# Tracked bomb disposal robot

**Who needs it**
- Police and army disposal units, who send it to a suspect device instead of a person.
- They run the robots for years, do their own repairs and pay for every spare.

**What it must do**
- Drive up to a device, show it to the operator, and pick it up or move it.
- Lift 4.5 kg at full stretch and 9 kg close in.
- Reach 1.2 m ahead of its own front.
- Open its gripper to 130 mm.
- Look around from at least 0.75 m above the ground. This camera must fold down on command from the console.
- Drive at 6 km/h on level ground, over gravel and grass, with 60 mm of ground clearance.
- Climb indoor stairs of 35 degrees with 180 mm risers.
- Work for 3 hours of mixed duty on one charge.

**Limits**
- Passes a 650 mm gangway.
- 60 kg ready to run, for a two-person lift.
- 36 V supply, to suit the units' chargers.
- Rain, mud and dust; enclosures with live parts to IP65.
- An emergency stop on the robot. If the radio link is lost, everything stops within 1 s and holds its position, also on stairs.

**Repair**
- Worn wheels and tracks are changed in the field with hand tools within 30 minutes.
- The arm comes off without dismantling the hull.

**Volume and cost**
- 300 robots a year.
- Build cost of 25,000 dollars each; at most 40,000 dollars for all dies and moulds.

**Our shop**
- We are a precision machine shop with sheet-metal work. We have no welders.

---

## What the stairs and the arm demand

Two load cases size the robot. On stairs, a machine of 62.2 kg (the estimated sum of its parts) needs 62.2 × 9.81 × sin 35° = 350 N of pull. With 4.5 kg at full stretch, the whole moment about the arm's root has to be held.

For that moment I allow 2.5 kg of lower arm at 0.35 m, 2 kg of forearm at 1.0 m, and 1.8 kg of wrist and gripper at 1.35 m. That makes 52 N m. The payload adds 4.5 × 9.81 × 1.48 = 65 N m, so the total is 117 N m. About 56 kg of hull near mid-wheelbase resists tipping with 56 × 9.81 × 0.29 = 159 N m on level ground.

## Long fixed tracks instead of flippers

The noses of a 35° stair with 180 mm risers lie 180 / sin 35° = 314 mm apart. A straight track run of 585 mm bridges that gap, so the tracks can be fixed. Flippers would climb the first riser more surely, but they add drives, seals and spares that the operator pays for.

The large wheels are 243 mm across. With belt and cleats, the axles lie 139.5 mm up, which leaves 70 mm under the lowest screw heads. Tracks 152 mm wide, with 268 mm between them, make 572 mm overall.

Each track is rubber moulded over six aramid tapes. The peak pull is 60 N m / 0.124 m = 484 N; the tapes hold 6 × 8 = 48 kN, or 26 kN where the splice's 4.5 mm holes cut them. Six M4 screws close the strip, so a new track goes on without stripping the running gear.

## Drives inside the track loops

A right-angle track motor is 250 mm long, and the bay between the walls is 252 mm wide. Laid across, the motors would take the room of batteries and arm. They lie inside the track loops instead, behind ribbed housings that are to shed their heat; how warm the motors get at rated load has to be worked out.

Each motor gives 8 N m, and a 19:76 gear pair makes that 8 × 4 × 0.95 = 30 N m at the sprocket. The two tracks then pull 484 N continuously, against the 350 N for the stairs. The sprocket advances the track 0.78 m per turn: 5.6 km/h at rated torque, 7.8 km/h free.

## A hull without welds

A welded tub is out, as there are no welders. A folded tub would have trouble holding the gear centres and the bearing bores. So two 6 mm walls of 6061 plate carry everything, and their bores pilot motor, axle carrier and arm drive. Two folded cross members, a floor and rolled covers join them, all with screws. A bent panel can be replaced alone.

The housing over each drive is 385 mm long. A die-casting tool for it would take most of the tooling budget; an extrusion die costs a fraction. So drive housing and idler beam are sawn from two extruded sections and then machined. The tracks need the dearest mould.

At 300 robots a year, hubs, gear cases and arm fittings are milled or turned from stock. Wheels are routed from 10 mm acetal plate. Where screws clamp acetal on the sprockets and idlers, steel sleeves carry the preload past it, since acetal creeps.

## Keeping the elbow's motor out of the arm

Shoulder and elbow use the same worm drive: 6.3 N m × 46 × 0.45 = 130 N m, rated at 128. A drive at the elbow would weigh about 3 kg and add 3 × 9.81 × 0.62 = 18 N m. Even without the chain and its guard, the shoulder would then hold about 131 N m, above its rating.

Both drives therefore sit in the hull, and a 1:1 chain runs up the lower arm. The forearm's moment goes through the chain into the second drive:

- Shoulder: (4.5 + 3.8) × 9.81 × 0.62 + 9 = 59 N m, of 128.
- Elbow: 38 from the payload + 20 from its own parts = 58 N m, of 75.

The elbow's clutch and current limit stop at about 100 N m, where the chain pulls 100 / 0.0304 = 3.3 kN. An 06B chain breaks at 8.9 kN; its fatigue life at the 58 / 0.0304 = 1.9 kN of full stretch is still to be calculated. The shoulder shaft runs on into a bush in the lower sprocket, so the chain's pull and the arm's thrust meet there instead of going round through the hull.

The lower tube is 45 × 2.5 mm. With both drives at their peaks it sees under 90 MPa nominal at its screw holes, against a yield of 240 MPa. The holes' edges see about three times the nominal stress, so the tube needs a fatigue sum before release.

## Wrist and grip

The wrist turns without end, because a slip ring feeds gripper and camera. At 4.5 kg the pads lie up to 102 mm off the roll axis: 4.5 N m plus the gripper, of 8 N m. Pitch is set by hand and clamped by an M8 screw. A pitch motor would add weight at the arm's far end.

One worm drives both fingers: 1.3 × 42 × 0.45 = 24.6 N m, or about 12 N m each. At the pads, 140 mm out, that is 86 N. With friction of 0.6, two pads hold 103 N, against 88 N for 9 kg. The worm keeps the grip without power.

## The folding camera

The camera must fold on command, so a hand-set mast won't do. A self-locking worm gearmotor of 25 N m moves it; 3 kg at 0.55 m needs 16 N m. Tilt also has a self-locking worm, so the view keeps its tilt when the power drops; pan can still swing.

## Lithium in the size of lead-acid blocks

Six lithium iron phosphate blocks of 12.8 V and 8 Ah form two 36 V batteries (38.4 V nominal) with 614 Wh in all. They weigh 6.6 kg. Sealed lead-acid blocks of the same size cost less to build and to replace, but they weigh 13 kg, would bring the robot to 68.6 kg against the 60 allowed, and give less than their 605 Wh at this rate. Even with lithium the robot is too heavy, as the check below shows.

Three blocks in series charge to 12 × 3.65 = 43.8 V, close to the 18 × 2.4 = 43.2 V of a 36 V lead-acid charger.

## Wiring in an open bay

The bay is open above and drains through the floor. The power board, contactor, main fuse and branch fuses sit in a gasketed box milled from solid; computer, radio and track amplifiers lie in the sealed idler beams. Harnesses are made on the bench and plug into sealed sockets, so a damaged one is swapped whole. Arm cables run outside the tubes, except for the last stretch to the wrist's motor, with loops at elbow and gripper.

Motors, camera modules, radio, worm wheels, bearings and chain are bought.

## Building and servicing

Each side is built on its wall. The cross members are screwed to the left side, and the right side to them. The lower arm, floor with electronics, rear panel, forearm, covers, gripper and mast follow, then the batteries, wheels and tracks. The lid of the electronics box goes on last.

In service, a detent pin frees each wheel, and the track slackens once the idler's four slide screws and its jack screw are backed off. Four M6 screws free the arm's split hub once the chain's guard is off, the chain is opened and the harnesses are unplugged.

## Check against the brief

The model that follows still lacks three changes named below; milled parts, gripper drive and pan drive hold up its release.

- 4.5 kg at full stretch: met by calculation, shoulder 59 of 128 N m, elbow 58 of 75, tipping 117 of 159, grip 44 of 103 N. Fatigue of chain and lower tube is open.
- 9 kg close in: missed, for want of grip. The shoulder holds it (86 N m), and so does the elbow while the load hangs within 0.65 m of it. The grip has only a sixth in hand, and with the gripper turned sideways the wrist needs about 9 N m, above its rated 8 but inside its 10.5 peak. To hold twice the 9 kg, gripper motor and worm set must give each finger 2 × 88 / 1.2 × 0.14 = 20.5 N m instead of 12; wrist and arm have to be worked out again with the heavier gripper.
- Reach: met, 1.35 m to the pads' middle, for 1.2 m asked.
- Opening: met, 153 mm at the narrow end of the pads, where 130 mm is needed.
- Camera height: met, 0.85 m at its lowest tilt, 0.93 m level, both above the 0.75 m. It folds by motor.
- Speed: met by calculation, about 7.5 km/h on the level. At 6 km/h the tracks still pull 484 × (7.8 − 6) / (7.8 − 5.6) = 400 N, two thirds of the weight, which covers gravel and grass.
- Clearance: met, 70 mm (at least 60). Gangway: met, 572 mm (at most 650).
- Stairs: the pull suffices. Grip on the first riser, which is higher than the axle, and balance are to be tested, once the centre of gravity has been worked out with the mast up and folded.
- 3 hours: to be tested. The 614 Wh allow 205 W on average.
- Mass: missed, 62.2 kg estimated against 60. The 2.2 kg over, and what the stronger gripper and the new pan drive add, must come off milled parts. Which of them can spare it has to be worked out, and tipping again for the lighter hull.
- 36 V: the voltage is met; charging the lithium blocks on the units' chargers is to be tested. IP65: to be tested.
- Stop: missed, since the pan drive can't hold its position. The button is seen and struck from behind, through the rear hatch. The flap ends 28 mm below it; one that rose behind the hatch would hide the button from eye and hand. A watchdog cuts power 0.5 s after the link is lost. To stop from 7.5 km/h in the 0.5 s that remain takes 62.2 × 2.1 / 0.5 = 261 N at the tracks, and more downhill; the track brakes' torque and delay must be specified to suit. Brakes or self-locking worms hold the tracks, arm, gripper, mast and tilt; pan has neither. Pan must get a self-locking worm gearmotor like the tilt's, but with an encoder. The tilt's is 54 mm long, the whole width inside the pan box, so a larger box and the yoke round it have to be worked out. Holding on stairs is to be tested.
- Field repair: to be timed. Arm removal: met.
- Cost: not costed, neither the 25,000 dollars a robot nor the 40,000 for dies and moulds; both need suppliers' quotes before release. Extrusions and the shared arm drive serve it; the lithium blocks work against it.

Known trade-offs:

- Pitch can't be changed from the console.
- The elbow has its whole range only with the lower arm leaning forward, and the mast folds flat only with its camera looking along it. The controller keeps arm and head apart.
- The main and branch fuses lie under a lid that has to be threaded out between the batteries.

design.py (build123d, millimetres) builds the pieces and their assembly, and ends with product, the parts list, where each made piece names the folder of its shop programs. Its other words: bodies: what moves as one, the first standing still; joins: how the copies of a body hold; joints: a tree, each at 0 in the pose drawn; stops: copies that meet at the end of a range; couples: gears, screws, belts and cables; rolls: how it runs on the floor; cables: drawn only; order: each copy with the way it comes from, and how far; show: about six seconds of the product at work; along: threaded on before the wire is fixed; yearly: how many are made in a year; spec: the ratings, loads, sizes and flows of such a product; drives: what moves each axis; tools: tool points with their payload. Part 1 of 5:

FILE: design.py
"""Tracked bomb disposal robot: two tracks, a two-stage arm with wrist and gripper, and a folding camera mast."""
import math
from collections import defaultdict
from contextlib import contextmanager
from functools import cache

from build123d import *


# The arm end (front) is -x, and the left side is -y.
PX, PY, PZ = Vector(1, 0, 0), Vector(0, 1, 0), Vector(0, 0, 1)
NX, NY, NZ = -PX, -PY, -PZ
LOW = (Align.CENTER, Align.CENTER, Align.MIN)


def sin(a):
    return math.sin(math.radians(a))


def cos(a):
    return math.cos(math.radians(a))


def ring_of(d, count, z=0, first=45, x=0, y=0):
    """Points on a pitch circle."""
    return [(x + d / 2 * cos(first + k * 360 / count), y + d / 2 * sin(first + k * 360 / count), z) for k in range(count)]


def grid(xs, ys, zs):
    return [(x, y, z) for x in xs for y in ys for z in zs]


def both(v, about=0):
    return (about - v, about + v)


def at_z(points, z):
    return [(x, y, z) for x, y, _ in points]


def at_x(points, x):
    return [(x, y, z) for _, y, z in points]


# ---------------------------------------------------------------- pose
SHOULDER_POSE, FOREARM_POSE, GRIPPER_POSE = 76, -27.5, -83.5  # each link above the level, looking ahead
ELBOW_BEND, WRIST_BEND = SHOULDER_POSE - FOREARM_POSE, FOREARM_POSE - GRIPPER_POSE
FINGER_POSE, CAMERA_TOE, TILT_POSE = 3, 11, 26

# ---------------------------------------------------------------- running gear
# Side frame: X to the rear, Y from the axle line, Z outward from the side wall's outer face.
AXLE_X, AXLE_Z = 292.5, 139.5
WHEEL_R, WHEEL_T, WHEEL_Z = 121.5, 10, 105
ROLLER_R, ROLLER_X = 75, -61
ROLLER_Y = ROLLER_R - WHEEL_R
TRACK_PITCH, SPROCKET_TEETH = 19.5, 40
BELT, TRACK_OUT, TRACK_IN = 5.5, 49, -103  # thickness; the edges from the wheels' plane
TRACK_ROWS = (27, 0, -27, -54, -81)
FIN_T, FIN_TIP, FIN_STAGGER = 3, 92, 2
CORD_W, CORD_T, CORD_LANES = 10, 1, [40.5 - 27 * k for k in range(6)]  # aramid tapes between the rows of windows
SPLICE_RIB, SPLICE_GAP, CORD_TAIL = 43, 4, 9  # the rib that takes the screws, counted from the idler; the tapes run on past it
HUB_PCD, DRIVE_HUB_PCD, STUB_PCD, CARRIER_PCD = 54, 66, 38, 65
HUB_BARREL, DRIVE_SPIGOT, AXLE_HEX, AXLE_HEX_PLAY = 40, 36, 17, 0.25  # the sprocket slides off by hand
HUB_Z, PIN_Z, AXLE_END = (92, 124), 128.6, 140
DRIVE_MODULE, DRIVE_TEETH, PINION_TEETH = 1.5, 76, 19
PINION_X = AXLE_X - DRIVE_MODULE * (DRIVE_TEETH + PINION_TEETH) / 2
GEAR_Z, MOTOR_CUBE, MOTOR_PILOT = 66, 58, 20
AXLE_FLOAT, AXLE_BORE = 0.25, 12  # end play at each of the drive axle's bearings
MOTOR_SCREWS = grid(both(22, PINION_X), both(22), [0])

# ---------------------------------------------------------------- hull
WALL_Y, WALL_T, BELLY_Z, FLOOR_T, COVER_T = 132, 6, 76, 3, 2
NOSE_X, NOSE_R, NOSE_END = -335, 76, -92
TAIL_X, TAIL_R, TAIL_TOP = 345, 67, 327
FLOOR_X = (-308, 331)
EDGE_Y = WALL_Y - WALL_T / 2
FLOOR_SCREWS_X, NOSE_SCREWS_X, NOSE_FOOT_X, TAIL_SCREW_X = (-295, -145, 10, 160, 315), (-320, -205, -105), -322, 339
ARM_SLOT, ARM_SLOT_ANGLE = (-46, 39), 32
ELBOW_NOTCH, ELBOW_NOTCH_ANGLE = (-50, 39), 162
HATCH, HATCH_ANGLES = (-45, 30), (80, 146)
FLAP_W, FLAP_T, FLAP_ANGLES, FLAP_RUN = 100, 3, (8, 42), 32
STRAP_Y, STRAP_T, STRAP_ANGLES = (-85, 70), 2, (128, 160)
SPONSON_H, RAIL_Y, RAIL_IN, RAIL_D, FLANGE_T = 69, 57, 51, 12, 2.5
HOUSING_X, HOUSING_FACE, HOUSING_WEB = (-30, 355), 80, 3
RIB_COUNT, RIB_PITCH, RIB_H, RIB_START = 9, 14.5, 6, -2
BEAM_X, BEAM_FACE, BEAM_WEB, END_T = (-335, -33), 68, 6, 3
HOUSING_SCREWS = grid((-6, 110, 235, 330), both(RAIL_Y), [0])
HOUSING_DOWELS = grid([218], both(RAIL_Y), [0])
BEAM_SCREWS, ACCESS_D = grid((-225, -97), both(RAIL_Y), [0]), 11  # driven from outside, through plugged holes
WALL_POCKETS = (84, 208, 34, 30, 3)  # x, length, y to each side, width, depth
END_SCREWS = grid([0], both(63.5), (7, 60))
BREATHERS = grid([-16], both(41), [HOUSING_FACE])
HOUSING_NUTS = ring_of(CARRIER_PCD, 4, HOUSING_FACE, x=AXLE_X)
PLATE_T, SLIDE_X, SLIDE_H, SLIDE_TRAVEL, JACK_X = 10, (-320, -195), 38, 16, (-185, -170)
SLIDE_SCREWS = grid((-240, -212), both(28), [BEAM_FACE])  # a key reaches them through the idler's windows
JACK_SCREWS = grid([sum(JACK_X) / 2], both(13), [BEAM_FACE])
ROLLER_SCREWS = grid([ROLLER_X], both(13), [BEAM_FACE])
MODULES_X, MODULE, MODULE_EAR = (-80, -214), 70, 42  # amplifier; radio or computer
WALL_SOCKETS = grid([sum(MODULES_X) / 2], (-36, -15, 6, 27), [0]) + [(-126, -25.5, 0)]  # the last is blanked on the right
BRACKET_X, BRACKET_T, DECK_T, BRACKET_FOOT = (250, 324), 10, 8, 180
BRACKET_SCREWS_X = (260, 278, 296, 314)
CROSS_T, CROSS_H, CROSS_BEAM, CROSS_NOTCH, CROSS_FLANGE = 4, 76, 28, 58, 30
CROSS_AT = {"front": (-172, 118), "rear": (236.5, 128)}  # x of the web's back, z of its middle
CROSS_SCREWS = grid([20], both(28), [0])  # ahead of the web's back; from its middle
PANEL_AT, PANEL_H, PANEL_SCREWS = (390, 156), 40, grid([20], both(10), [0])  # likewise, for the panel in the rear hatch
STOP_Y, SWITCH_Y, CHARGE_Y = 12, -12, -31

# ---------------------------------------------------------------- supply and electronics
BATTERY, BATTERY_AT, BLOCKS = (94, 65, 151), (65, 89.5), 3  # three 12 V blocks on end make each of the two batteries
BATTERY_PAD, PAD_SQUEEZE = (260, 30, 4), 0.1
TRAY_T, TRAY_H, TRAY_EDGE, TRAY_PLAY = 1.5, 15, 10, 0.4
BATTERY_Z = BELLY_Z + BATTERY_PAD[2] * (1 - PAD_SQUEEZE)
BAR_W, BAR_T, BAR_Y, STUD_LENGTH, CLINCH_HOLE = 28, 5, 102, 175, 6.4
STUDS_X = both(BLOCKS * BATTERY[0] / 2 + 7)
SPEAKER_AT, SPEAKER, SPEAKER_EAR = (-218, -82), 40, 27
ANTENNA_X = -24
ANTENNA_SCREWS = grid(both(9), both(7), [0])
EBOX, EBOX_X, EBOX_WALL, EBOX_FLOOR, LID_T, GASKET_T = (310, 108, 52), 175, 7, 3, 2, 1.5
EBOX_BAYS, EBOX_SKIN = ((-40, 40), (56, 102)), 3  # where the long walls are thinned between their screws
LID_SCREWS = grid((-143, -48, 48, 143), both(EBOX[1] / 2 - EBOX_WALL / 2), [EBOX[2]])
EBOX_FEET = grid(both(110), both(EBOX[1] / 2 - EBOX_WALL / 2), [0])
PLUG_COLUMNS, PLUG_ROWS = (-34.5, -11.5, 11.5, 34.5), (17, 39)
FRONT_SOCKETS = grid([-EBOX[0] / 2], PLUG_COLUMNS, PLUG_ROWS)
REAR_SOCKETS = grid([EBOX[0] / 2], PLUG_COLUMNS, PLUG_ROWS[1:]) + grid([EBOX[0] / 2], PLUG_COLUMNS[::3], PLUG_ROWS[:1])
BOARD, BOARD_X, BOARD_Z = (170, 88, 1.6), -38, 12
BOARD_HOLES = grid((-62, 8, 78), both(30), [0])
SOCKETS = {"shoulder": (-78, -33), "computer": (-78, -9.5), "radio": (-78, 12.5), "elbow": (-78, 33), "video": (-65, -14), "arm": (-65, 14),
           "head": (66, -28), "mast": (66, -6), "rear camera": (66, 12), "switch": (66, 30), "coil": (78, -18), "supply": (77, 6)}  # on the board
PEG_SPANS = {"shoulder": 4.7, "elbow": 4.7, "computer": 7.7, "radio": 7.7}  # Micro-Fit 43045: 8 ways for the motors, 10 for the 12 V units
SOCKET_PEGS = grid([-79.7], [y for name, span in PEG_SPANS.items() for y in both(span / 2, SOCKETS[name][1])], [BOARD[2]])
BRIDGE_X, BRIDGE_Y, BRIDGE_H = -33, 30, 3.5  # the two HSOP-36 chips of shoulder and elbow, on the board
HEAT_ANGLE, HEAT_W, HEAT_PAD, HEAT_SCREWS = (30, 4), 24, (11, 16, 1.5), grid(both(6), [0], [17])
CONTACTOR_AT, FUSE_AT, UNIT_EAR = (84, 0), (124, 0), 30

# ---------------------------------------------------------------- shoulder and elbow drives
SHOULDER_X, DRIVE_Y = -305, 89
WORM_MODULE, WORM_D, WORM_TEETH, WORM_LENGTH, WORM_WHEEL_W = 2, 24, 46, 38, 20
WORM_Y = (WORM_D + WORM_MODULE * WORM_TEETH) / 2
CASE_R, CASE_HALF, CASE_END, CASE_BORE, CASE_COVER_T, CASE_BOSS = 54, 22, 52, 100, 15, 44
CASE_SCREWS = grid(both(46), both(32), [0])
CAP_SCREWS = grid(both(17.5), both(17.5), [0])
GEARHEAD_SCREWS = ring_of(32, 4, first=0)
SHAFT_END, SENSOR_EAR, SENSOR_ROTOR, SENSOR_GAP = 39, 28, 6, 1
SHIM = 0.5  # behind each worm's bearing; picked from 0.1 to 0.9 to leave 0.01 to 0.03 of end play

# ---------------------------------------------------------------- arm
# Link frames: X along the link, Y to the robot's left, Z to the outside of the elbow.
ARM_Y = -16
CHAIN_PITCH, CHAIN_TEETH, SPROCKET_T, CHAIN_Y = 9.525, 20, 5.2, -40  # ISO 606 06B-1
CHAIN_R = CHAIN_PITCH / 2 / sin(180 / CHAIN_TEETH)
LOWER_ARM, TURNBUCKLE_X = 65 * CHAIN_PITCH, (330, 425)
LOWER_TUBE, FORE_TUBE, TUBE_WALL, SPIGOT_PLAY = 45, 40, 2.5, 0.3
HUB_HALF, HUB_NECK, FORK_NECK, FORK_HALF, FORK_GAP, FORK_R = 24, 40, 84, 27, 15.5, 21
HUB_H, HUB_SPLIT, HUB_CAP_T, HUB_SCREWS = 25, 0.5, 18, grid([0], both(13), both(18))
PILOT_BUSH, ELBOW_BUSH = (25, 28, 15), (20, 23, 11.5)  # bore, outside, length
ELBOW_HEX, PIN_HEX = 22, 17  # across the flats that drive the lower and the upper sprocket
HEX_PLAY = 0.16  # across these flats; retaining compound fills it
TUBE_SCREWS = (10.5, 23)  # from each tube's end
GUARD_START, GUARD_R, GUARD_Y, GUARD_WALL = 95, 42, (-51, -30), 3
GUARD_CLAMPS_X, GUARD_SCREWS_Z = (112, 499), both(9)
CLAMP_W, SLIT = 14, 3.2
FORE_OFFSET, FORE_START, FORE_END, WRIST_FACE, FOREARM = 30, 52, 628, 640, 720
WRIST_SCREWS, WRIST_CAP_SCREWS, WRIST_MOTOR_SCREWS = (-20, -33), ring_of(33.5, 4), ring_of(19, 4, first=0)
WRIST_LENGTH, WRIST_PILOT, SPINDLE_END, KNUCKLE_START, KNUCKLE_BOLT = 60, 12, -52.5, 31, 40
SLIP_RING_Z, SLIP_RING_SPLIT, LEAD_GROOVE = (4, 27), 13, (6, 13.5)  # the groove for the gripper's lead: its width, the lead's radius in it
TONGUE_R, TONGUE_T, PITCH_RANGE = 14, 14, 70
HANGER_X, HANGER_DROP, MICROPHONE_X, LEAD_HOLE_X = 398, 74, 190, 416
PLUGS_X, HARNESS_CLAMP_Z = (135, 235), 17
HARNESS_D, HARNESS_ROLL, LOWER_TIES_X = 6.5, 35, (175, 330, 532.5)

# ---------------------------------------------------------------- gripper
GRIP_Z, GRIP_HALF, GRIP_LID_T, PIVOT_Y = 60, 20, 7, 27
GRIP_MODULE, GRIP_WORM_D, SECTOR_TEETH, GRIP_WORM_LENGTH = 1, 12, 42, 22
GRIP_X, GRIP_BLOCK_X = (-55, 33), -28
GRIP_OUTLINE = [(GRIP_BLOCK_X, 27), (-11, 41), (11, 41), (GRIP_X[1], 22)]
GRIP_LID_SCREWS = [(x, s * y, GRIP_Z + GRIP_HALF) for x, y in ((-23, 24), (27.5, 18)) for s in (1, -1)]
GRIP_DOWELS, GRIP_DOWEL_DEPTH = [(-24.5, 11, 0), (28, -11, 0)], 5  # they set the lid's bearings over the case's
GRIP_CAP_SCREWS = grid([GRIP_X[1]], both(13.5), [GRIP_Z])
TONGUE_SCREWS = grid(both(17), both(13), [GRIP_Z - GRIP_HALF])
CAN_D, CAN_LENGTH, CAN_SCREW_X = 38, 87, -39
FINGER_Z, FINGER_T, FINGER_LENGTH, PAD, FINGER_RANGE = 87, 12, 155, (30, 18, 8), 35
PAD_VALLEY, PAD_LAND, STUD_H = 3, 2, 1.2  # the V's flanks lean by 21 degrees, more than the fingers splay on a 90 mm pipe
INLINE_X, INLINE_D, INLINE_ROLL = -83, 11, 115
RING_X, RING_PIVOT, LINK_LENGTH = -118, 42, 54

# ---------------------------------------------------------------- cameras
CAMERA_D, CAMERA_BORE, CAMERA_END, CAMERA_MID = 56, 48, 78, 28
PURGE_Z, PURGE_R = 65, 24.5  # the set screw in the dome
BAND_W, BAND_LUG, BAND_FACE, BAND_SCREWS_X = 40, 38, 5.6, both(11)
REAR_CAMERA, WHIP_AT, DECK_Z = (268, 68, 269), (306, 112), 217
FOOT_SCREWS = grid(both(10), [BAND_FACE + 14], [0])

# ---------------------------------------------------------------- mast and head
MAST_AT, MAST_DECK_Z = (292, -100, 305), 252
MAST_D, MAST_WALL, MAST_TUBE_Z, MAST_SCREWS, HEAD_Z = 35, 2, (30, 441), (12, 30), 450
MAST_MOTOR_Y = 35
MAST_MOTOR_SCREWS = grid((-30, 20), both(8, MAST_MOTOR_Y - 2), [MAST_DECK_Z - MAST_AT[2]])
CUP_X, CUP_Z, CUP_H, COILS = 33, 305, 46, 7
SLEEVE_D, SLEEVE_ANGLE, MAST_TIES_Z = 17, -62, (85, 165)
HEAD_X, HEAD_HALF, HEAD_H, HEAD_WALL, HEAD_ROOF, HEAD_FLOOR, HEAD_COVER_T = (-34, 42), 33, 94, 6, 4, 16, 8
HEAD_SCREWS = grid([0], both(28.5), (5, 89.5))
HEAD_BLANKS = grid((-27, 35), both(22), [0])  # screws that close the accessory threads underneath
TILT_AT, HEAD_GLAND = (4, 0, 58), (28, -18, HEAD_H)
HEAD_MODULE, HEAD_TEETH, HEAD_PINION_TEETH, TILT_MOTOR_ANGLE = 1, 40, 18, 35
HEAD_CENTRES = HEAD_MODULE * (HEAD_TEETH + HEAD_PINION_TEETH) / 2
PAN_MOTOR = (HEAD_CENTRES, 0, 32)
TILT_MOTOR = (TILT_AT[0] - HEAD_CENTRES * cos(TILT_MOTOR_ANGLE), 12, TILT_AT[2] + HEAD_CENTRES * sin(TILT_MOTOR_ANGLE))
SHELF_T, SMALL_MOTOR_SCREWS = 3, both(8.5)
YOKE_IN, YOKE_T, YOKE_W, YOKE_Z = 34.5, 8, 50, (-18, 84)
ZOOM_X, ZOOM_W, ZOOM_H, ZOOM_Y, ZOOM_WALL = (-52, 72), 62, 66, -19, 4
ZOOM_SCREWS = grid([0], both(27), both(29, ZOOM_H / 2))
LAMP_Y, LAMP_BACK, LAMP_PLUG_Z = 40, 62, 47
YOKE_SCREWS = grid(both(13), (ZOOM_Y, 22), [YOKE_Z[1] - YOKE_T])
YOKE_RINGS = grid(both(14), [-YOKE_IN - YOKE_T], [YOKE_Z[1] - 5])

# ---------------------------------------------------------------- standards
PITCH = {2: 0.4, 3: 0.5, 4: 0.7, 5: 0.8, 6: 1, 8: 1.25, 10: 1.5, 12: 1.5, 16: 1.5}
CLEAR = {2: 2.4, 3: 3.4, 4: 4.5, 5: 5.5, 6: 6.6, 8: 9}
TIGHT, PINNED, GLUED = 0.012, 0.02, 0.03  # interference of bearings and of dowels; play for retaining compound
SLOT_PLAY = 0.1  # over its nominal width, for a gearmotor's tang or key
LOCK_WASHERS = {3: (3.2, 5.5, 0.45), 4: (4.3, 7, 0.5), 5: (5.3, 9, 0.6), 6: (6.4, 10, 0.7)}  # serrated conical washers, as pressed flat: bore, outside, thickness
SLEEVES, SLEEVE_PLAY = {4: (4.3, 5.5, GUARD_WALL), 5: (5.5, 7, WHEEL_T)}, 0.1  # they carry a screw's preload through acetal: bore, outside, length
KEYS = {5: (5, 3, 2.3), 8: (7, 4, 3.3)}  # DIN 6885 by width: height, depth in shaft, depth in hub


# ================================================================ features
def plane(point, out):
    return Plane(origin=point, z_dir=out)


def block(x, y, z, mode=Mode.ADD):
    """A box between the given limits."""
    (x0, x1), (y0, y1), (z0, z1) = sorted(x), sorted(y), sorted(z)
    add(Solid.make_box(x1 - x0, y1 - y0, z1 - z0, Plane((x0, y0, z0))), mode=mode)


def boss(points, out, d, height, lead=0):
    """Round bosses standing on the points, with a lead-in at the end."""
    parts = [Solid.make_cylinder(d / 2, height - lead, plane(p, out)) for p in points]
    if lead:
        parts += [Solid.make_cone(d / 2, d / 2 - lead, lead, plane(Vector(p) + out * (height - lead), out)) for p in points]
    add(parts)


def drill(points, out, d, depth, mouth=0):
    """Holes into the face that looks toward out; mouth is the diameter of a 90 degree lead-in or countersink."""
    add([Solid.make_cylinder(d / 2, depth, plane(p, -out)) for p in points], mode=Mode.SUBTRACT)
    if mouth:
        add([Solid.make_cone(mouth / 2, d / 2, (mouth - d) / 2, plane(p, -out)) for p in points], mode=Mode.SUBTRACT)


def tap(points, out, m, depth):
    """Blind threads, drilled two pitches deeper."""
    drill(points, out, m, depth)
    drill(points, out, round(20 * (m - PITCH[m])) / 20, depth + 2 * PITCH[m])


def dowel_holes(points, out, d, depth):
    """Blind and reamed, drilled 1 deeper."""
    drill(points, out, d, depth)
    drill(points, out, round(20 * (d - 0.25)) / 20, depth + 1)


def countersink(points, out, m, depth):
    """For ISO 10642 heads."""
    drill(points, out, CLEAR[m], depth, mouth=2.25 * m)


def recess(z, out, inner, outer, depth):
    """A ring-shaped pocket about Z, to save weight."""
    with BuildSketch(plane((0, 0, z), -out)) as outline:
        Circle(outer / 2)
        Circle(inner / 2, mode=Mode.SUBTRACT)
    extrude(outline.sketch, depth, mode=Mode.SUBTRACT)


def chamfered(points):
    """The corners of an outline; a third number breaks that corner by so much."""
    out = []
    for k, (r, z, *size) in enumerate(points):
        here = Vector(r, z)
        near = (points[k - 1], points[(k + 1) % len(points)]) if size else ()
        out += [here + (Vector(*p[:2]) - here).normalized() * size[0] for p in near] or [here]
    return out


def turn(*points):
    """Revolves an outline of (radius, z) about Z."""
    with BuildSketch(Plane((0, 0, 0), (cos(20), sin(20), 0), (sin(20), -cos(20), 0))) as outline:  # the seam lies clear of key seats and cross holes
        Polygon(*chamfered(points), align=None)
    revolve(outline.sketch, Axis.Z)


def slot(centre, out, along, length, width, depth, mode=Mode.SUBTRACT):
    """A round-ended pocket."""
    with BuildSketch(Plane(origin=centre, x_dir=along, z_dir=-out)) as outline:
        SlotOverall(length, width)
    extrude(outline.sketch, depth, mode=mode)


def key_seat(d, z, width, length):
    slot((d / 2, 0, z), PX, PZ, length, width, KEYS[width][1])


def hex_flats(across, z, d):
    """Mills a hexagon on a shaft of that diameter, between two places."""
    with BuildSketch(Plane.XY.offset(z[0])) as waste:
        Circle(d)
        RegularPolygon((across - HEX_PLAY) / 2, 6, major_radius=False, mode=Mode.SUBTRACT)
    extrude(waste.sketch, z[1] - z[0], mode=Mode.SUBTRACT)


def keyway(d, width, z, play=0):
    block((0, d / 2 + KEYS[width][2]), both((width + play) / 2), z, Mode.SUBTRACT)


def tang_slot(width, z):
    """Across the end of a shaft, for a gearmotor's tang."""
    block(both(10), both((width + SLOT_PLAY) / 2), z, Mode.SUBTRACT)


def near(shapes, *points):
    """The vertices closest to the given points."""
    return [shapes.sort_by_distance(Vector(*p))[0] for p in points]


def gear_outline(module, teeth, backlash):
    """Involute teeth of 20 degrees; the first points along X."""
    pitch_r, pressure = module * teeth / 2, math.radians(20)
    base, root, tip = pitch_r * math.cos(pressure), pitch_r - 1.25 * module, pitch_r + module
    involute = lambda a: math.tan(a) - a
    half = lambda r: math.degrees(math.pi / 2 / teeth - backlash / 2 / pitch_r + involute(pressure) - involute(math.acos(min(base / r, 1))))
    polar = lambda r, a: Vector(r * cos(a), r * sin(a))
    radii = [root + (tip - root) * k / 4 for k in range(5)]
    edges, step = [], 360 / teeth
    for a in (k * step for k in range(teeth)):
        edges += [Edge.make_spline([polar(r, a - half(r)) for r in radii]),
                  Edge.make_three_point_arc(polar(tip, a - half(tip)), polar(tip, a), polar(tip, a + half(tip))),
                  Edge.make_spline([polar(r, a + half(r)) for r in radii[::-1]]),
                  Edge.make_three_point_arc(polar(root, a + half(root)), polar(root, a + step / 2), polar(root, a + step - half(root)))]
    return Face(Wire(edges))


def gear_teeth(module, teeth, width):
    """A toothed disc about z = 0, with a backlash of 0.1 x module."""
    return Solid.extrude(Pos(0, 0, -width / 2) * gear_outline(module, teeth, 0.1 * module), (0, 0, width))


def throated_wheel(module, teeth, worm_d, width, gaps):
    """A worm wheel about z = 0, with a tooth along X. In each layer, a gap is what the worm's thread sweeps out as the two roll on each other."""
    pitch_r, slope, throat = module * teeth / 2, math.tan(math.radians(20)), worm_d / 2 - module
    outside, centres = pitch_r + 1.5 * module, pitch_r + worm_d / 2
    edge = math.sqrt(throat ** 2 - (centres - outside) ** 2)

    def flank(z, depth, side):
        """The point that the thread touches with the part of it that stands so deep in the wheel."""
        out = worm_d / 2 + depth
        r = math.hypot(out, z)
        along = side * (0.81 * module - (r - worm_d / 2) * slope) + module / 2 * math.atan2(z, out)
        ahead = depth / (side * slope * out / r + module / 2 * z / r ** 2)
        return Vector(pitch_r - depth, ahead, z).rotate(Axis.Z, math.degrees((along - ahead) / pitch_r))

    def layer(z):
        deepest, highest = math.sqrt((worm_d / 2 + 1.2 * module) ** 2 - z * z) - worm_d / 2, -1.6 * module
        a, b = ([flank(z, highest + (deepest - highest) * k / 4, side) for k in range(5)] for side in (-1, 1))
        roots = [Vector(p.X, p.Y).normalized() * (pitch_r - deepest - 0.1 * module) + PZ * z for p in (a[-1], b[-1])]
        return Wire([Edge.make_spline(a), *Wire.make_polygon([a[-1], *roots, b[-1]], close=False).edges(), Edge.make_spline(b[::-1]), Edge.make_line(b[0], a[0])])

    with BuildSketch(Plane.XZ) as section:
        with BuildLine():
            Polyline((outside, edge), (outside, width / 2), (0, width / 2), (0, -width / 2), (outside, -width / 2), (outside, -edge))
            ThreePointArc((outside, -edge), (centres - throat, 0), (outside, edge))
        make_face()
    revolve(section.sketch, Axis.Z)
    gap = Solid.make_loft([layer((width / 2 + 0.05) * k / 4) for k in range(-4, 5)])
    add([Rot(0, 0, (k + 0.5) * 360 / teeth) * gap for k in gaps], mode=Mode.SUBTRACT)


def groove_floor(module):
    """Width of a worm's groove at its root, with the backlash."""
    return round(0.71 * module, 2)


def worm_thread(module, d, length):
    """Cuts a right-hand, one-start thread of 40 degrees; a groove lies on +X at z = 0."""
    lead, root, top = math.pi * module, d / 2 - 1.2 * module, d / 2 + 1.1 * module
    low = groove_floor(module) / 2
    high = low + (top - root) * math.tan(math.radians(20))
    section = Face(Wire.make_polygon([(root, 0, -low), (top, 0, -high), (top, 0, high), (root, 0, low)]))
    groove = Solid.sweep(section, Wire(Edge.make_helix(lead, lead, d / 2)), is_frenet=True)
    turns = math.ceil(length / 2 / lead + 0.5)
    for k in range(-turns, turns):
        add(Pos(0, 0, k * lead) * groove, mode=Mode.SUBTRACT)


def split_ring(bore, outside, width, toward):
    """A collar about X with a slit pair of ears toward that way, for an M4 pinch screw."""
    across = PX.cross(toward)
    with BuildSketch(Plane(origin=(-width / 2, 0, 0), x_dir=toward, z_dir=PX)) as outline:
        Circle(outside / 2)
        Rectangle(outside / 2 + 11, 16, align=(Align.MIN, Align.CENTER))
        fillet([v for v in outline.vertices() if abs(abs(v.Y) - 8) < 0.01 and v.X < outside / 2], 3.5)
        Circle(bore / 2, mode=Mode.SUBTRACT)
        Rectangle(outside, SLIT, align=(Align.MIN, Align.CENTER), mode=Mode.SUBTRACT)
    extrude(outline.sketch, width)
    drill([pinch_point(outside, toward)], across, 4, 16)
    drill([pinch_point(outside, toward)], across, CLEAR[4], 8)


def pinch_point(outside, toward):
    return toward * (outside / 2 + 6) + PX.cross(toward) * 8


# ================================================================ hull
def side_y(z):
    """Height above the floor as Y of the side frame."""
    return z - AXLE_Z


NOSE_Z, TAIL_Z = BELLY_Z + NOSE_R, BELLY_Z + TAIL_R


@cache
def make_side_wall():
    low, nose_top, tail_top = side_y(BELLY_Z), side_y(NOSE_Z + NOSE_R), side_y(TAIL_Z + TAIL_R)
    with BuildPart() as part:
        with BuildSketch() as outline:
            with BuildLine():
                Line((NOSE_X, low), (TAIL_X, low))
                ThreePointArc((TAIL_X, low), (TAIL_X + TAIL_R, low + TAIL_R), (TAIL_X, tail_top))
                Polyline((TAIL_X, tail_top), (NOSE_END + 22, tail_top), (NOSE_END + 2, nose_top), (NOSE_X, nose_top))
                ThreePointArc((NOSE_X, nose_top), (NOSE_X - NOSE_R, low + NOSE_R), (NOSE_X, low))
            make_face()
            fillet(near(outline.vertices(), (NOSE_END + 22, tail_top)), 10)
        extrude(amount=-WALL_T)
        x, length, y, width, depth = WALL_POCKETS
        with BuildSketch():
            with Locations((x, y), (x, -y)):
                RectangleRounded(length, width, 6)
        extrude(amount=-depth, mode=Mode.SUBTRACT)
        drill(HOUSING_SCREWS + MOTOR_SCREWS, PZ, CLEAR[6], WALL_T)
        drill(HOUSING_DOWELS, PZ, 6 - PINNED, WALL_T)
        drill(BEAM_SCREWS, PZ, 6, WALL_T)
        drill([(SHOULDER_X + x, y, 0) for x, y, _ in CASE_SCREWS], PZ, CLEAR[6], WALL_T)
        drill([(SHOULDER_X, 0, 0)], PZ, CASE_BOSS, WALL_T)  # pilots the worm case
        drill([(AXLE_X, 0, 0)], PZ, 50, WALL_T)  # pilots the bearing carrier
        drill([(PINION_X, 0, 0)], PZ, MOTOR_PILOT, WALL_T)  # pilots the track's gearmotor, and so sets the gears' centres
        drill(ring_of(CARRIER_PCD, 4, x=AXLE_X), PZ, 5, WALL_T)
        drill(grid(MODULES_X, both(MODULE_EAR), [0]) + grid([SHOULDER_X], both(SENSOR_EAR), [0]), PZ, 4, WALL_T)
        drill(grid(BRACKET_SCREWS_X, [RAIL_Y], [0]), PZ, 5, WALL_T)
        drill([(x - ahead, side_y(z) + up, 0) for x, z in CROSS_AT.values() for ahead, up, _ in CROSS_SCREWS], PZ, 5, WALL_T)
        drill([(PANEL_AT[0] - ahead, side_y(PANEL_AT[1]) + up, 0) for ahead, up, _ in PANEL_SCREWS], PZ, 5, WALL_T)
        drill(WALL_SOCKETS, PZ, 16, WALL_T)
        tap(grid((NOSE_FOOT_X, *FLOOR_SCREWS_X, TAIL_SCREW_X), [low], [-WALL_T / 2]), NY, 3, 7)
        tap(grid(NOSE_SCREWS_X, [nose_top], [-WALL_T / 2]) + [(TAIL_SCREW_X, tail_top, -WALL_T / 2)], PY, 3, 7)
    return part.part


STUDS = [(BATTERY_AT[0] + x, y, 0) for x in STUDS_X for y in both(BAR_Y)]
SPEAKER_SCREWS = grid(SPEAKER_AT[:1], both(SPEAKER_EAR, SPEAKER_AT[1]), [0])
EBOX_SCREWS = [(EBOX_X + x, y, 0) for x, y, _ in EBOX_FEET]


@cache
def make_floor():
    with BuildPart() as part:
        with BuildSketch():
            with Locations((sum(FLOOR_X) / 2, 0)):
                RectangleRounded(FLOOR_X[1] - FLOOR_X[0], 2 * WALL_Y, 2)
        extrude(amount=-FLOOR_T)
        drill(grid(FLOOR_SCREWS_X, both(EDGE_Y), [0]), PZ, CLEAR[3], FLOOR_T)
        drill(STUDS, PZ, CLINCH_HOLE, FLOOR_T)  # for clinch nuts M5
        drill(SPEAKER_SCREWS, PZ, CLEAR[5], FLOOR_T)
        drill(EBOX_SCREWS, PZ, CLEAR[4], FLOOR_T)
        drill(grid((-130, 280), both(90), [0]), PZ, 12, FLOOR_T)  # drains of the open bay
    return part.part


def wrapped(radius, foot, top):
    """A sheet rolled half round the Y axis on its +X side, with a flat foot and a flat top toward -X."""
    with BuildSketch(Plane.XZ) as section:
        Circle(radius + COVER_T)
        Circle(radius, mode=Mode.SUBTRACT)
        split(bisect_by=Plane.YZ)
        with Locations((0, -radius - COVER_T / 2)):
            Rectangle(foot, COVER_T, align=(Align.MAX, Align.CENTER))
        with Locations((0, radius + COVER_T / 2)):
            Rectangle(top, COVER_T, align=(Align.MAX, Align.CENTER))
    extrude(section.sketch, WALL_Y, both=True)


def opening(angles, y):
    """Cuts a rolled sheet between two angles from its foot."""
    a, b = angles
    with BuildSketch(Plane.XZ.offset(-y[1])) as fan:
        Polygon((0, 0), *[(200 * sin(t), -200 * cos(t)) for t in (a, (2 * a + b) / 3, (a + 2 * b) / 3, b)], align=None)
    extrude(fan.sketch, y[1] - y[0], mode=Mode.SUBTRACT)


NOSE_FOOT, NOSE_TOP = FLOOR_X[0] - 1 - NOSE_X, NOSE_END - NOSE_X
TAIL_FOOT, TAIL_FLAT = TAIL_X - FLOOR_X[1] - 1, TAIL_X - TAIL_TOP


@cache
def make_front_cover():
    """Drawn nose toward +X; it is turned half round on the hull."""
    slot_y = (-ARM_SLOT[1], -ARM_SLOT[0])
    with BuildPart() as part:
        wrapped(NOSE_R, NOSE_FOOT, NOSE_TOP)
        opening((ARM_SLOT_ANGLE, 180), slot_y)
        block((-NOSE_TOP, 0), slot_y, (0, 100), Mode.SUBTRACT)
        drill(grid([NOSE_X - x for x in NOSE_SCREWS_X], both(EDGE_Y), [NOSE_R]), NZ, CLEAR[3], COVER_T)
        drill(grid([NOSE_X - NOSE_FOOT_X], both(EDGE_Y), [-NOSE_R]), PZ, CLEAR[3], COVER_T)
    return part.part


@cache
def make_rear_cover():
    with BuildPart() as part:
        wrapped(TAIL_R, TAIL_FOOT, TAIL_FLAT)
        opening(HATCH_ANGLES, HATCH)
        opening((ELBOW_NOTCH_ANGLE, 180), ELBOW_NOTCH)
        block((-TAIL_FLAT, 0), ELBOW_NOTCH, (0, 100), Mode.SUBTRACT)
        drill(grid([TAIL_SCREW_X - TAIL_X], both(EDGE_Y), [TAIL_R]), NZ, CLEAR[3], COVER_T)
        drill(grid([TAIL_SCREW_X - TAIL_X], both(EDGE_Y), [-TAIL_R]), PZ, CLEAR[3], COVER_T)
    return part.part


@cache
def make_flap():
    """Bonded under the rear cover; it ends below the stop button, which is struck from behind."""
    r, (a, b) = TAIL_R + COVER_T, FLAP_ANGLES
    out = lambda t: Vector(sin(t), -cos(t))
    run = out(b + 90) * FLAP_RUN
    with BuildPart() as part:
        with BuildSketch(Plane.XZ):
            with BuildLine():
                for t in (0, FLAP_T):
                    ThreePointArc(*[out(k) * (r + t) for k in (a, (a + b) / 2, b)])
                    Line(out(b) * (r + t), out(b) * (r + t) + run)
                Line(out(a) * r, out(a) * (r + FLAP_T))
                Line(out(b) * r + run, out(b) * (r + FLAP_T) + run)
            make_face()
        extrude(amount=FLAP_W / 2, both=True)
    return part.part


@cache
def make_strap():
    """Bonded across the top of the rear hatch."""
    r = TAIL_R + COVER_T
    with BuildPart() as part:
        with BuildSketch(Plane.XZ.offset(-STRAP_Y[0])):
            with BuildLine():
                arcs = [CenterArc((0, 0), r + t, STRAP_ANGLES[0] - 90, STRAP_ANGLES[1] - STRAP_ANGLES[0]) for t in (0, STRAP_T)]
                for end in (0, 1):
                    Line(arcs[0] @ end, arcs[1] @ end)
            make_face()
        extrude(amount=STRAP_Y[1] - STRAP_Y[0], dir=PY)
    return part.part


FLANGE_Y, PORT_Y = SPONSON_H - FLANGE_T, 60


def sponson_section(outer, inside):
    """Corners (Y, Z) of an extruded channel with screw rails and ports; outer and inside are the upper half of its web."""
    half = [*outer, (SPONSON_H, 0), (RAIL_IN, 0), (RAIL_IN, RAIL_D), (FLANGE_Y - 3, RAIL_D), (FLANGE_Y, RAIL_D + 3), (FLANGE_Y, 52), (PORT_Y, 55.5), *inside]
    return half + [(-y, z) for y, z in half[::-1]]


def housing_section():
    outer = []
    for k in range(RIB_COUNT // 2 + 1):
        y = k * RIB_PITCH
        outer += [(y - 3.5, HOUSING_FACE), (y - 2, HOUSING_FACE + RIB_H), (y + 2, HOUSING_FACE + RIB_H), (y + 3.5, HOUSING_FACE)][0 if k else 2:]
    inside = [(PORT_Y, 64.5), (FLANGE_Y, 67.5), (FLANGE_Y, HOUSING_FACE - HOUSING_WEB)]
    return sponson_section(outer + [(SPONSON_H - 2, HOUSING_FACE), (SPONSON_H, HOUSING_FACE - 2)], inside)


def beam_section():
    guide, top, thin = SLIDE_H + 0.3, BEAM_FACE + 3, BEAM_FACE - 3.5
    outer = [(guide, BEAM_FACE), (guide, top), (guide + 4, top), (guide + 4, BEAM_FACE), (RAIL_Y, BEAM_FACE), (RAIL_Y, top), (SPONSON_H - 2, top), (SPONSON_H, top - 2)]
    return sponson_section(outer, [(PORT_Y, thin), (37, thin), (34.5, BEAM_FACE - BEAM_WEB)])


def extrusion(section, x):
    with BuildSketch(Plane.YZ.offset(x[0])) as outline:
        Polygon(*section, align=None)
    extrude(outline.sketch, x[1] - x[0], dir=PX)


@cache
def make_drive_housing():
    """Ribbed extrusion over the track's gearmotor and gear pair; turned over, it serves the other side."""
    with BuildPart() as part:
        extrusion(housing_section(), HOUSING_X)
        block((HOUSING_X[0], RIB_START), both(SPONSON_H), (HOUSING_FACE, 90), Mode.SUBTRACT)
        drill([(AXLE_X, 0, HOUSING_FACE)], NZ, 78, RIB_H)  # seat of the bearing carrier
        drill([(AXLE_X, 0, HOUSING_FACE)], PZ, 50, HOUSING_WEB)
        drill(HOUSING_NUTS + BREATHERS, PZ, CLINCH_HOLE, HOUSING_WEB)  # for clinch nuts M5
        drill([(AXLE_X, 0, 0)], NZ, 120, RAIL_D)  # lets the gear pass
        drill(HOUSING_SCREWS, NZ, 6, RAIL_D)
        drill(HOUSING_DOWELS, NZ, 6 + PINNED, RAIL_D)
        tap(at_x(END_SCREWS, HOUSING_X[0]), NX, 4, 9)
        tap(at_x(END_SCREWS, HOUSING_X[1]), PX, 4, 9)
    return part.part


@cache
def make_idler_beam():
    """Extrusion over amplifier and radio, with the idler's slideway."""
    with BuildPart() as part:
        extrusion(beam_section(), BEAM_X)
        block((ROLLER_X - 25.1, BEAM_X[1]), both(SPONSON_H), (BEAM_FACE, 80), Mode.SUBTRACT)
        drill(SLIDE_SCREWS + ROLLER_SCREWS, PZ, 6, BEAM_WEB)
        drill(JACK_SCREWS, PZ, 5, BEAM_WEB)
        drill(BEAM_SCREWS, NZ, CLEAR[6], RAIL_D)
        drill(at_z(BEAM_SCREWS, BEAM_FACE), PZ, ACCESS_D, 20)
        drill(at_z(BEAM_SCREWS, BEAM_FACE), NZ, ACCESS_D + 5, 3)  # seats of the plugs
        tap(at_x(END_SCREWS, BEAM_X[0]), NX, 4, 9)
    return part.part


def end_plate(depth):
    """Closes an extrusion; X is the side frame's Y, and Y its Z."""
    with BuildSketch() as outline:
        Polygon(*chamfered([(-SPONSON_H, 0), (SPONSON_H, 0), (SPONSON_H, depth, 2), (-SPONSON_H, depth, 2)]), align=None)
    extrude(outline.sketch, END_T)
    countersink([(y, z, END_T) for _, y, z in END_SCREWS], PZ, 4, END_T)


@cache
def make_housing_end():
    with BuildPart() as part:
        end_plate(HOUSING_FACE)
    return part.part


@cache
def make_bulkhead():
    with BuildPart() as part:
        end_plate(HOUSING_FACE)
        drill([(0, MOTOR_CUBE / 2, END_T)], PZ, 22, END_T)  # the motor's lead
    return part.part


@cache
def make_beam_end():
    with BuildPart() as part:
        end_plate(BEAM_FACE)
    return part.part


def angle_section(top, reach, t):
    """An angle on the inside of a side wall: Y inward from the wall, Z down from its top."""
    return [(0, 0), (reach, 0), (reach, -t), (t, -t), (t, BRACKET_FOOT - top), (0, BRACKET_FOOT - top)]


def angle_bracket(top, reach, t):
    extrusion(angle_section(top, reach, t), BRACKET_X)
    drill(grid(BRACKET_SCREWS_X, [0], [AXLE_Z + RAIL_Y - top]), NY, CLEAR[5], t)


BAY_Y = WALL_Y - WALL_T
MAST_BRACKET_REACH, DECK_REACH = 75, 60


@cache
def make_mast_bracket():
    with BuildPart() as part:
        angle_bracket(MAST_DECK_Z, MAST_BRACKET_REACH, BRACKET_T)
        drill([(MAST_AT[0] + x, MAST_AT[1] + y + BAY_Y, 0) for x, y, _ in MAST_MOTOR_SCREWS], PZ, CLEAR[5], BRACKET_T)
    return part.part


@cache
def make_rear_deck():
    """Carries the rear camera and the thin antenna; turned half round about its middle on the right wall."""
    turned = lambda x, y: (sum(BRACKET_X) - x, BAY_Y - y, 0)
    with BuildPart() as part:
        angle_bracket(DECK_Z, DECK_REACH, DECK_T)
        drill([turned(*WHIP_AT)], PZ, 8, DECK_T)
        drill([turned(REAR_CAMERA[0] + x, REAR_CAMERA[1] + y) for x, y, _ in FOOT_SCREWS], PZ, 4, DECK_T)
    return part.part


def cross_channel(height, screws):
    """Sheet with a flange for each side wall; X lies across the hull."""
    t = CROSS_T
    with BuildSketch(Plane.XZ) as section:
        Rectangle(2 * BAY_Y, CROSS_FLANGE, align=(Align.CENTER, Align.MIN))
        with Locations((0, t)):
            Rectangle(2 * (BAY_Y - t), CROSS_FLANGE, align=(Align.CENTER, Align.MIN), mode=Mode.SUBTRACT)
        fillet(near(section.vertices(), (BAY_Y, 0), (-BAY_Y, 0)), 2 * t)
        fillet(near(section.vertices(), (BAY_Y - t, t), (t - BAY_Y, t)), t)
    extrude(section.sketch, height / 2, both=True)
    drill([(BAY_Y, up, ahead) for ahead, up, _ in screws], PX, CLEAR[5], 2 * BAY_Y)


@cache
def make_cross_member():
    """Keeps the side walls upright. The notch at +Y clears the folded arm, or, turned over, the electronics box"""
    with BuildPart() as part:
        cross_channel(CROSS_H, CROSS_SCREWS)
        with BuildSketch():
            Polygon(*cross_notch(), align=None)
        extrude(amount=CROSS_T, mode=Mode.SUBTRACT)
    return part.part


PANEL_HOLES = {STOP_Y: 16.2, SWITCH_Y: 6.2, CHARGE_Y: 16.2}


@cache
def make_rear_panel():
    """Holds stop button, main switch and charging socket in the rear hatch, outside the sweep of tracks and arm"""
    with BuildPart() as part:
        cross_channel(PANEL_H, PANEL_SCREWS)
        for y, d in PANEL_HOLES.items():
            drill([(y, 0, 0)], NZ, d, CROSS_T)
    return part.part


def cross_notch():
    floor, top = CROSS_BEAM - CROSS_H / 2, CROSS_H / 2
    half = [(CROSS_NOTCH, floor), (CROSS_NOTCH + 4, floor + 4), (BAY_Y - 24, top)]
    return half + [(-x, y) for x, y in half[::-1]]


# ================================================================ running gear
def track_stations(step, first):
    """Frames along the loop, counted in pitches; each has the belt above it on +Y."""
    straight, count = round(2 * AXLE_X / TRACK_PITCH), round(2 * AXLE_X / TRACK_PITCH) + SPROCKET_TEETH // 2
    half = [Pos(-AXLE_X + s * TRACK_PITCH, 0) if s <= straight else Pos(AXLE_X, 0) * Rot(0, 0, (straight - s) * 360 / SPROCKET_TEETH)
            for s in (first + k * step for k in range(count // step))]
    return half + [Rot(0, 0, 180) * place for place in half]


CORD_R = WHEEL_R + BELT / 2
SPLICE = track_stations(1, 0)[SPLICE_RIB]
SPLICE_JOINT = track_stations(1, 0.5)[SPLICE_RIB - 1]  # where the ends meet, in the row of windows before that rib

@cache
def make_track_cord():
    """One end leaves the rubber at the joint and lies under the other, so that a splice screw passes through both"""
    t, gap = CORD_T, SPLICE_GAP / 2
    at = lambda frame, x, r: (frame * Pos(x, math.sqrt(r * r - x * x))).position
    with BuildPart() as part:
        with BuildSketch():
            SlotCenterToCenter(2 * AXLE_X, 2 * CORD_R + t)
            SlotCenterToCenter(2 * AXLE_X, 2 * CORD_R - t, mode=Mode.SUBTRACT)
            add(SPLICE_JOINT * Pos(0, CORD_R) * Face.make_rect(SPLICE_GAP, 2 * BELT), mode=Mode.SUBTRACT)
            with BuildLine():
                Polyline(at(SPLICE_JOINT, gap - t, WHEEL_R - t), at(SPLICE_JOINT, -gap, CORD_R - t / 2), at(SPLICE_JOINT, -gap, CORD_R + t / 2), at(SPLICE_JOINT, gap - t / 2, WHEEL_R))
                for x, r in ((gap - t / 2, WHEEL_R), (gap - t, WHEEL_R - t)):
                    ThreePointArc(at(SPLICE_JOINT, x, r), at(SPLICE, 0, r), at(SPLICE, CORD_TAIL, r))
                Line(at(SPLICE, CORD_TAIL, WHEEL_R), at(SPLICE, CORD_TAIL, WHEEL_R - t))
            make_face()
        extrude(amount=CORD_W / 2, both=True)
        splice_holes([0])
    return part.part


def fin_stations():
    """The splice's nuts take the place of one pair of fins."""
    return [place for k, place in enumerate(track_stations(1, 0)) if k != SPLICE_RIB]


def splice_holes(lanes):
    add([SPLICE * Solid.make_cylinder(CLEAR[4] / 2, 2 * BELT, plane((0, CORD_R - BELT, z), PY)) for z in lanes], mode=Mode.SUBTRACT)


@cache
def make_track():
    """A strip that is moulded over its cords and closed by a row of screws: five rows of windows, a cleat at every second rib, two rows of guide fins."""
    tread, root = WHEEL_R + BELT, WHEEL_R + BELT - 0.4
    with BuildPart() as cleat:
        with BuildSketch(Plane.ZY):
            with BuildLine():
                Polyline((TRACK_OUT, tread + 3), (TRACK_OUT, root), (TRACK_IN, root), (TRACK_IN, tread + 6.5), (-54, tread + 6.5), (-40, AXLE_Z), (16, AXLE_Z))
                TangentArc((16, AXLE_Z), (TRACK_OUT, tread + 3), tangent=(1, 0))
            make_face()
        extrude(amount=6, both=True)
        with BuildSketch(Plane.XY.offset(TRACK_IN)):
            Polygon((-4.4, root), (4.4, root), (1.5, AXLE_Z + 0.5), (-1.5, AXLE_Z + 0.5), align=None)
        extrude(amount=TRACK_OUT - TRACK_IN, mode=Mode.INTERSECT)
    with BuildPart() as fins:
        for s in (1, -1):  # the rows are staggered so that the mould's halves pass each other
            with BuildSketch(Plane.ZY.offset(s * FIN_STAGGER)):
                Polygon((s * 6, WHEEL_R + 1), (s * 8, FIN_TIP), (s * 12, FIN_TIP), (s * 47, WHEEL_R - 1.5), (s * 47, WHEEL_R + 1), align=None)
            extrude(amount=FIN_T / 2, both=True)
    with BuildPart() as window:
        with BuildSketch():
            Polygon((-3.4, WHEEL_R - 1), (3.4, WHEEL_R - 1), (5.2, tread + 1), (-5.2, tread + 1), align=None)
        extrude(amount=5.5, both=True)
    with BuildPart() as part:
        with BuildSketch(Plane.XY.offset(TRACK_IN)):
            SlotCenterToCenter(2 * AXLE_X, 2 * tread)
            SlotCenterToCenter(2 * AXLE_X, 2 * WHEEL_R, mode=Mode.SUBTRACT)
        extrude(amount=TRACK_OUT - TRACK_IN)
        add([place * Pos(0, 0, z) * window.part for place in track_stations(1, 0.5) for z in TRACK_ROWS], mode=Mode.SUBTRACT)
        add([place * cleat.part for place in track_stations(2, 0)] + [place * fins.part for place in fin_stations()])
        add(SPLICE_JOINT * Pos(0, CORD_R) * Solid.make_box(SPLICE_GAP, 2 * BELT, 300, Plane((-SPLICE_GAP / 2, -BELT, -150))), mode=Mode.SUBTRACT)
        add([Pos(0, 0, z) * make_track_cord() for z in CORD_LANES], mode=Mode.SUBTRACT)
        splice_holes(CORD_LANES)
    return part.part


def spoked(count, spoke, rim, nose, corner):
    """Cuts the rounded windows between a wheel's spokes."""
    apex = spoke / 2 / sin(180 / count)
    with BuildSketch() as window:
        Polygon((apex, 0), *[(apex + 200 * cos(180 / count), 200 * sin(a)) for a in both(180 / count)], align=None)
        Circle(rim, mode=Mode.INTERSECT)
        fillet([v for v in window.vertices() if abs(v.Y) > 1], corner)
        fillet(near(window.vertices(), (apex, 0)), nose)
    extrude([Rot(0, 0, k * 360 / count) * window.sketch.face() for k in range(count)], WHEEL_T, both=True, mode=Mode.SUBTRACT)


@cache
def make_sprocket():
    with BuildPart() as part:
        with BuildSketch():
            Circle(WHEEL_R)
            with PolarLocations(0, SPROCKET_TEETH, 180 / SPROCKET_TEETH):
                Polygon((WHEEL_R - 1, -3.3), (WHEEL_R + 5, -1.4), (WHEEL_R + 5, 1.4), (WHEEL_R - 1, 3.3), align=None)
        extrude(amount=WHEEL_T / 2, both=True)
        spoked(6, 30, 102, 20, 15)
        drill([(0, 0, WHEEL_T / 2)], PZ, DRIVE_SPIGOT, WHEEL_T)
        drill(ring_of(DRIVE_HUB_PCD, 6, WHEEL_T / 2, 30), PZ, SLEEVES[5][1] + SLEEVE_PLAY, WHEEL_T)
    return part.part


def plain_wheel(radius, holes, *windows):
    Cylinder(radius, WHEEL_T)
    spoked(*windows)
    drill([(0, 0, WHEEL_T / 2)], PZ, HUB_BARREL, WHEEL_T)
    drill(ring_of(HUB_PCD, 4, WHEEL_T / 2), PZ, holes, WHEEL_T)


@cache
def make_idler():
    with BuildPart() as part:
        plain_wheel(WHEEL_R, SLEEVES[5][1] + SLEEVE_PLAY, 6, 30, 105, 13, 11)
    return part.part


@cache
def make_roller():
    with BuildPart() as part:
        plain_wheel(ROLLER_R, CLEAR[5], 4, 30, 62, 24, 6)
    return part.part


WHEEL_IN, WHEEL_OUT = WHEEL_Z - WHEEL_T / 2, WHEEL_Z + WHEEL_T / 2
HUB_FLANGE, BEARING_FLANGE = 6, 1.5


def free_hub(holes):
    """Takes two flanged bearings in one through bore."""
    a, b, r = HUB_Z[0] + BEARING_FLANGE, HUB_Z[1] - BEARING_FLANGE, HUB_BARREL / 2 - 0.05
    seat = (32 - TIGHT) / 2
    turn((seat, a, 0.5), (r, a, 0.5), (r, WHEEL_OUT), (33, WHEEL_OUT), (33, WHEEL_OUT + HUB_FLANGE, 0.5), (20, WHEEL_OUT + HUB_FLANGE), (20, b, 1), (seat, b, 0.5))
    drill(ring_of(HUB_PCD, 4, WHEEL_OUT + HUB_FLANGE), PZ, holes, HUB_FLANGE)


@cache
def make_idler_hub():
    with BuildPart() as part:
        free_hub(5)
    return part.part


@cache
def make_roller_hub():
    with BuildPart() as part:
        free_hub(CLEAR[5])
    return part.part


def spacer(length):
    """Stands between the inner rings of two F6804 bearings."""
    turn((10.1, 0), (11.75, 0), (11.75, length), (10.1, length))


@cache
def make_hub_spacer():
    with BuildPart() as part:
        spacer(HUB_Z[1] - HUB_Z[0] - 14)
    return part.part


@cache
def make_drive_hub():
    r, top = DRIVE_SPIGOT / 2 - 0.05, HUB_Z[1] + 2
    with BuildPart() as part:
        turn((0, WHEEL_IN), (r, WHEEL_IN, 0.5), (r, WHEEL_OUT), (42, WHEEL_OUT), (42, WHEEL_OUT + 8, 1), (14, WHEEL_OUT + 8), (14, top, 1), (0, top))
        drill(ring_of(DRIVE_HUB_PCD, 6, WHEEL_OUT + 8, 30), PZ, 5, 8)
        with BuildSketch(Plane.XY.offset(WHEEL_IN)):
            RegularPolygon(AXLE_HEX / 2, 6, major_radius=False)
        extrude(amount=top - WHEEL_IN, mode=Mode.SUBTRACT)
    return part.part


PLATE_FACE = BEAM_FACE + PLATE_T


@cache
def make_stub_axle():
    with BuildPart() as part:
        turn((9.97, PLATE_FACE - 4, 0.5), (9.97, PLATE_FACE), (25, PLATE_FACE), (25, PLATE_FACE + 6, 0.5), (11.7, PLATE_FACE + 6), (11.7, HUB_Z[0]),
             (9.99, HUB_Z[0]), (9.99, AXLE_END, 1), (6.5, AXLE_END, 0.5), (6.5, PLATE_FACE - 4))
        drill(ring_of(STUB_PCD, 4, PLATE_FACE + 6), PZ, CLEAR[5], 6)
        drill([(0, 10, PIN_Z)], PY, 5.1, 20)
    return part.part


def stub_seat(x, y):
    drill([(x, y, PLATE_FACE)], PZ, 20, PLATE_T, mouth=21)
    drill(ring_of(STUB_PCD, 4, PLATE_FACE, x=x, y=y), PZ, 5, PLATE_T)


@cache
def make_idler_slide():
    with BuildPart() as part:
        with BuildSketch(Plane.XY.offset(BEAM_FACE)):
            with Locations((sum(SLIDE_X) / 2, 0)):
                RectangleRounded(SLIDE_X[1] - SLIDE_X[0], 2 * SLIDE_H, 5)
            with Locations([p[:2] for p in SLIDE_SCREWS]):
                SlotCenterToCenter(SLIDE_TRAVEL, CLEAR[6], mode=Mode.SUBTRACT)
        extrude(amount=PLATE_T)
        stub_seat(-AXLE_X, 0)
    return part.part


@cache
def make_roller_bracket():
    with BuildPart() as part:
        with BuildSketch(Plane.XY.offset(BEAM_FACE)):
            with Locations((ROLLER_X, ROLLER_Y)):
                Circle(25)
                Rectangle(50, 24 - ROLLER_Y, align=(Align.CENTER, Align.MIN))
        extrude(amount=PLATE_T)
        stub_seat(ROLLER_X, ROLLER_Y)
        drill(at_z(ROLLER_SCREWS, PLATE_FACE), PZ, CLEAR[6], PLATE_T)
    return part.part


@cache
def make_jack_block():
    with BuildPart() as part:
        block(JACK_X, both(20), (BEAM_FACE, BEAM_FACE + 12))
        drill(at_z(JACK_SCREWS, BEAM_FACE + 12), PZ, CLEAR[5], 12)
        drill([(JACK_X[1], 0, BEAM_FACE + 6)], PX, 6, JACK_X[1] - JACK_X[0])
    return part.part


@cache
def make_bearing_carrier():
    """Takes a 6004 bearing, which slides in its H7 seat, and a 20 x 35 x 7 seal; z = 0 is the face that it is screwed to"""
    with BuildPart() as part:
        seat, floor = 21, 8 + AXLE_FLOAT
        turn((seat, -4, 0.5), (24.98, -4, 0.5), (24.98, 0), (37, 0), (37, 5, 0.3), (25, 5), (25, 17, 1), (17.5, 17, 0.5), (17.5, 10), (16, 10), (16, floor), (seat, floor))
        drill(ring_of(CARRIER_PCD, 4, 5), PZ, CLEAR[5], 5)
    return part.part


AXLE_IN, AXLE_SEAT = -WALL_T - 17, (GEAR_Z - 10, HOUSING_FACE - 4)


@cache
def make_drive_axle():
    (a, b), r = AXLE_SEAT, (20 + TIGHT) / 2
    with BuildPart() as part:
        turn((0, AXLE_IN), (r, AXLE_IN, 1), (r, 4 - WALL_T), (12, 4 - WALL_T), (12, a - 6), (14, a - 6), (14, a), (12.01, a), (12.01, b, 0.5), (r, b),
             (r, HUB_Z[1] + 2), (8, HUB_Z[1] + 2), (8, AXLE_END, 1), (0, AXLE_END))
        with BuildSketch(Plane.XY.offset(WHEEL_IN)):
            Circle(12)
            RegularPolygon((AXLE_HEX - AXLE_HEX_PLAY) / 2, 6, major_radius=False, mode=Mode.SUBTRACT)
        extrude(amount=AXLE_END - WHEEL_IN, mode=Mode.SUBTRACT)
        drill([(0, 0, AXLE_IN)], NZ, AXLE_BORE, a - AXLE_IN, mouth=AXLE_BORE + 1)  # saves weight
        key_seat(24, GEAR_Z, 8, 16)
        drill([(0, 8, PIN_Z)], PY, 5.1, 16)
    return part.part


@cache
def make_drive_gear():
    with BuildPart() as part:
        add(gear_teeth(DRIVE_MODULE, DRIVE_TEETH, 14))
        turn((0, -10), (20, -10, 0.5), (20, 8), (0, 8))
        drill([(0, 0, -10)], NZ, 24, 18, mouth=25)
        recess(7, PZ, 40, 102, 10)
        drill(ring_of(71, 6, 7, 30), PZ, 24, 14)
        keyway(24, 8, (-10, 8))
    return part.part


@cache
def make_drive_pinion():
    with BuildPart() as part:
        add(gear_teeth(DRIVE_MODULE, PINION_TEETH, 15))
        drill([(0, 0, -7.5)], NZ, 14 + GLUED, 15, mouth=15 + GLUED)
        keyway(14, 5, both(7.5), SLOT_PLAY)
    return part.part


# ================================================================ supply and electronics
@cache
def make_battery_bar():
    """Holds a battery's blocks down on their pad; the right one carries the thick antenna"""
    with BuildPart() as part:
        with BuildSketch():
            RectangleRounded(2 * STUDS_X[1] + 14, BAR_W, 6)
        extrude(amount=BAR_T)
        drill(grid(STUDS_X, [0], [BAR_T]), PZ, CLEAR[5], BAR_T)
        countersink([(ANTENNA_X + x, y, 0) for x, y, _ in ANTENNA_SCREWS], NZ, 3, BAR_T)
    return part.part


TRAY_END, TRAY_SIDE = BLOCKS * BATTERY[0] / 2 + TRAY_PLAY, BATTERY[1] / 2 + TRAY_PLAY  # inner faces of the lips
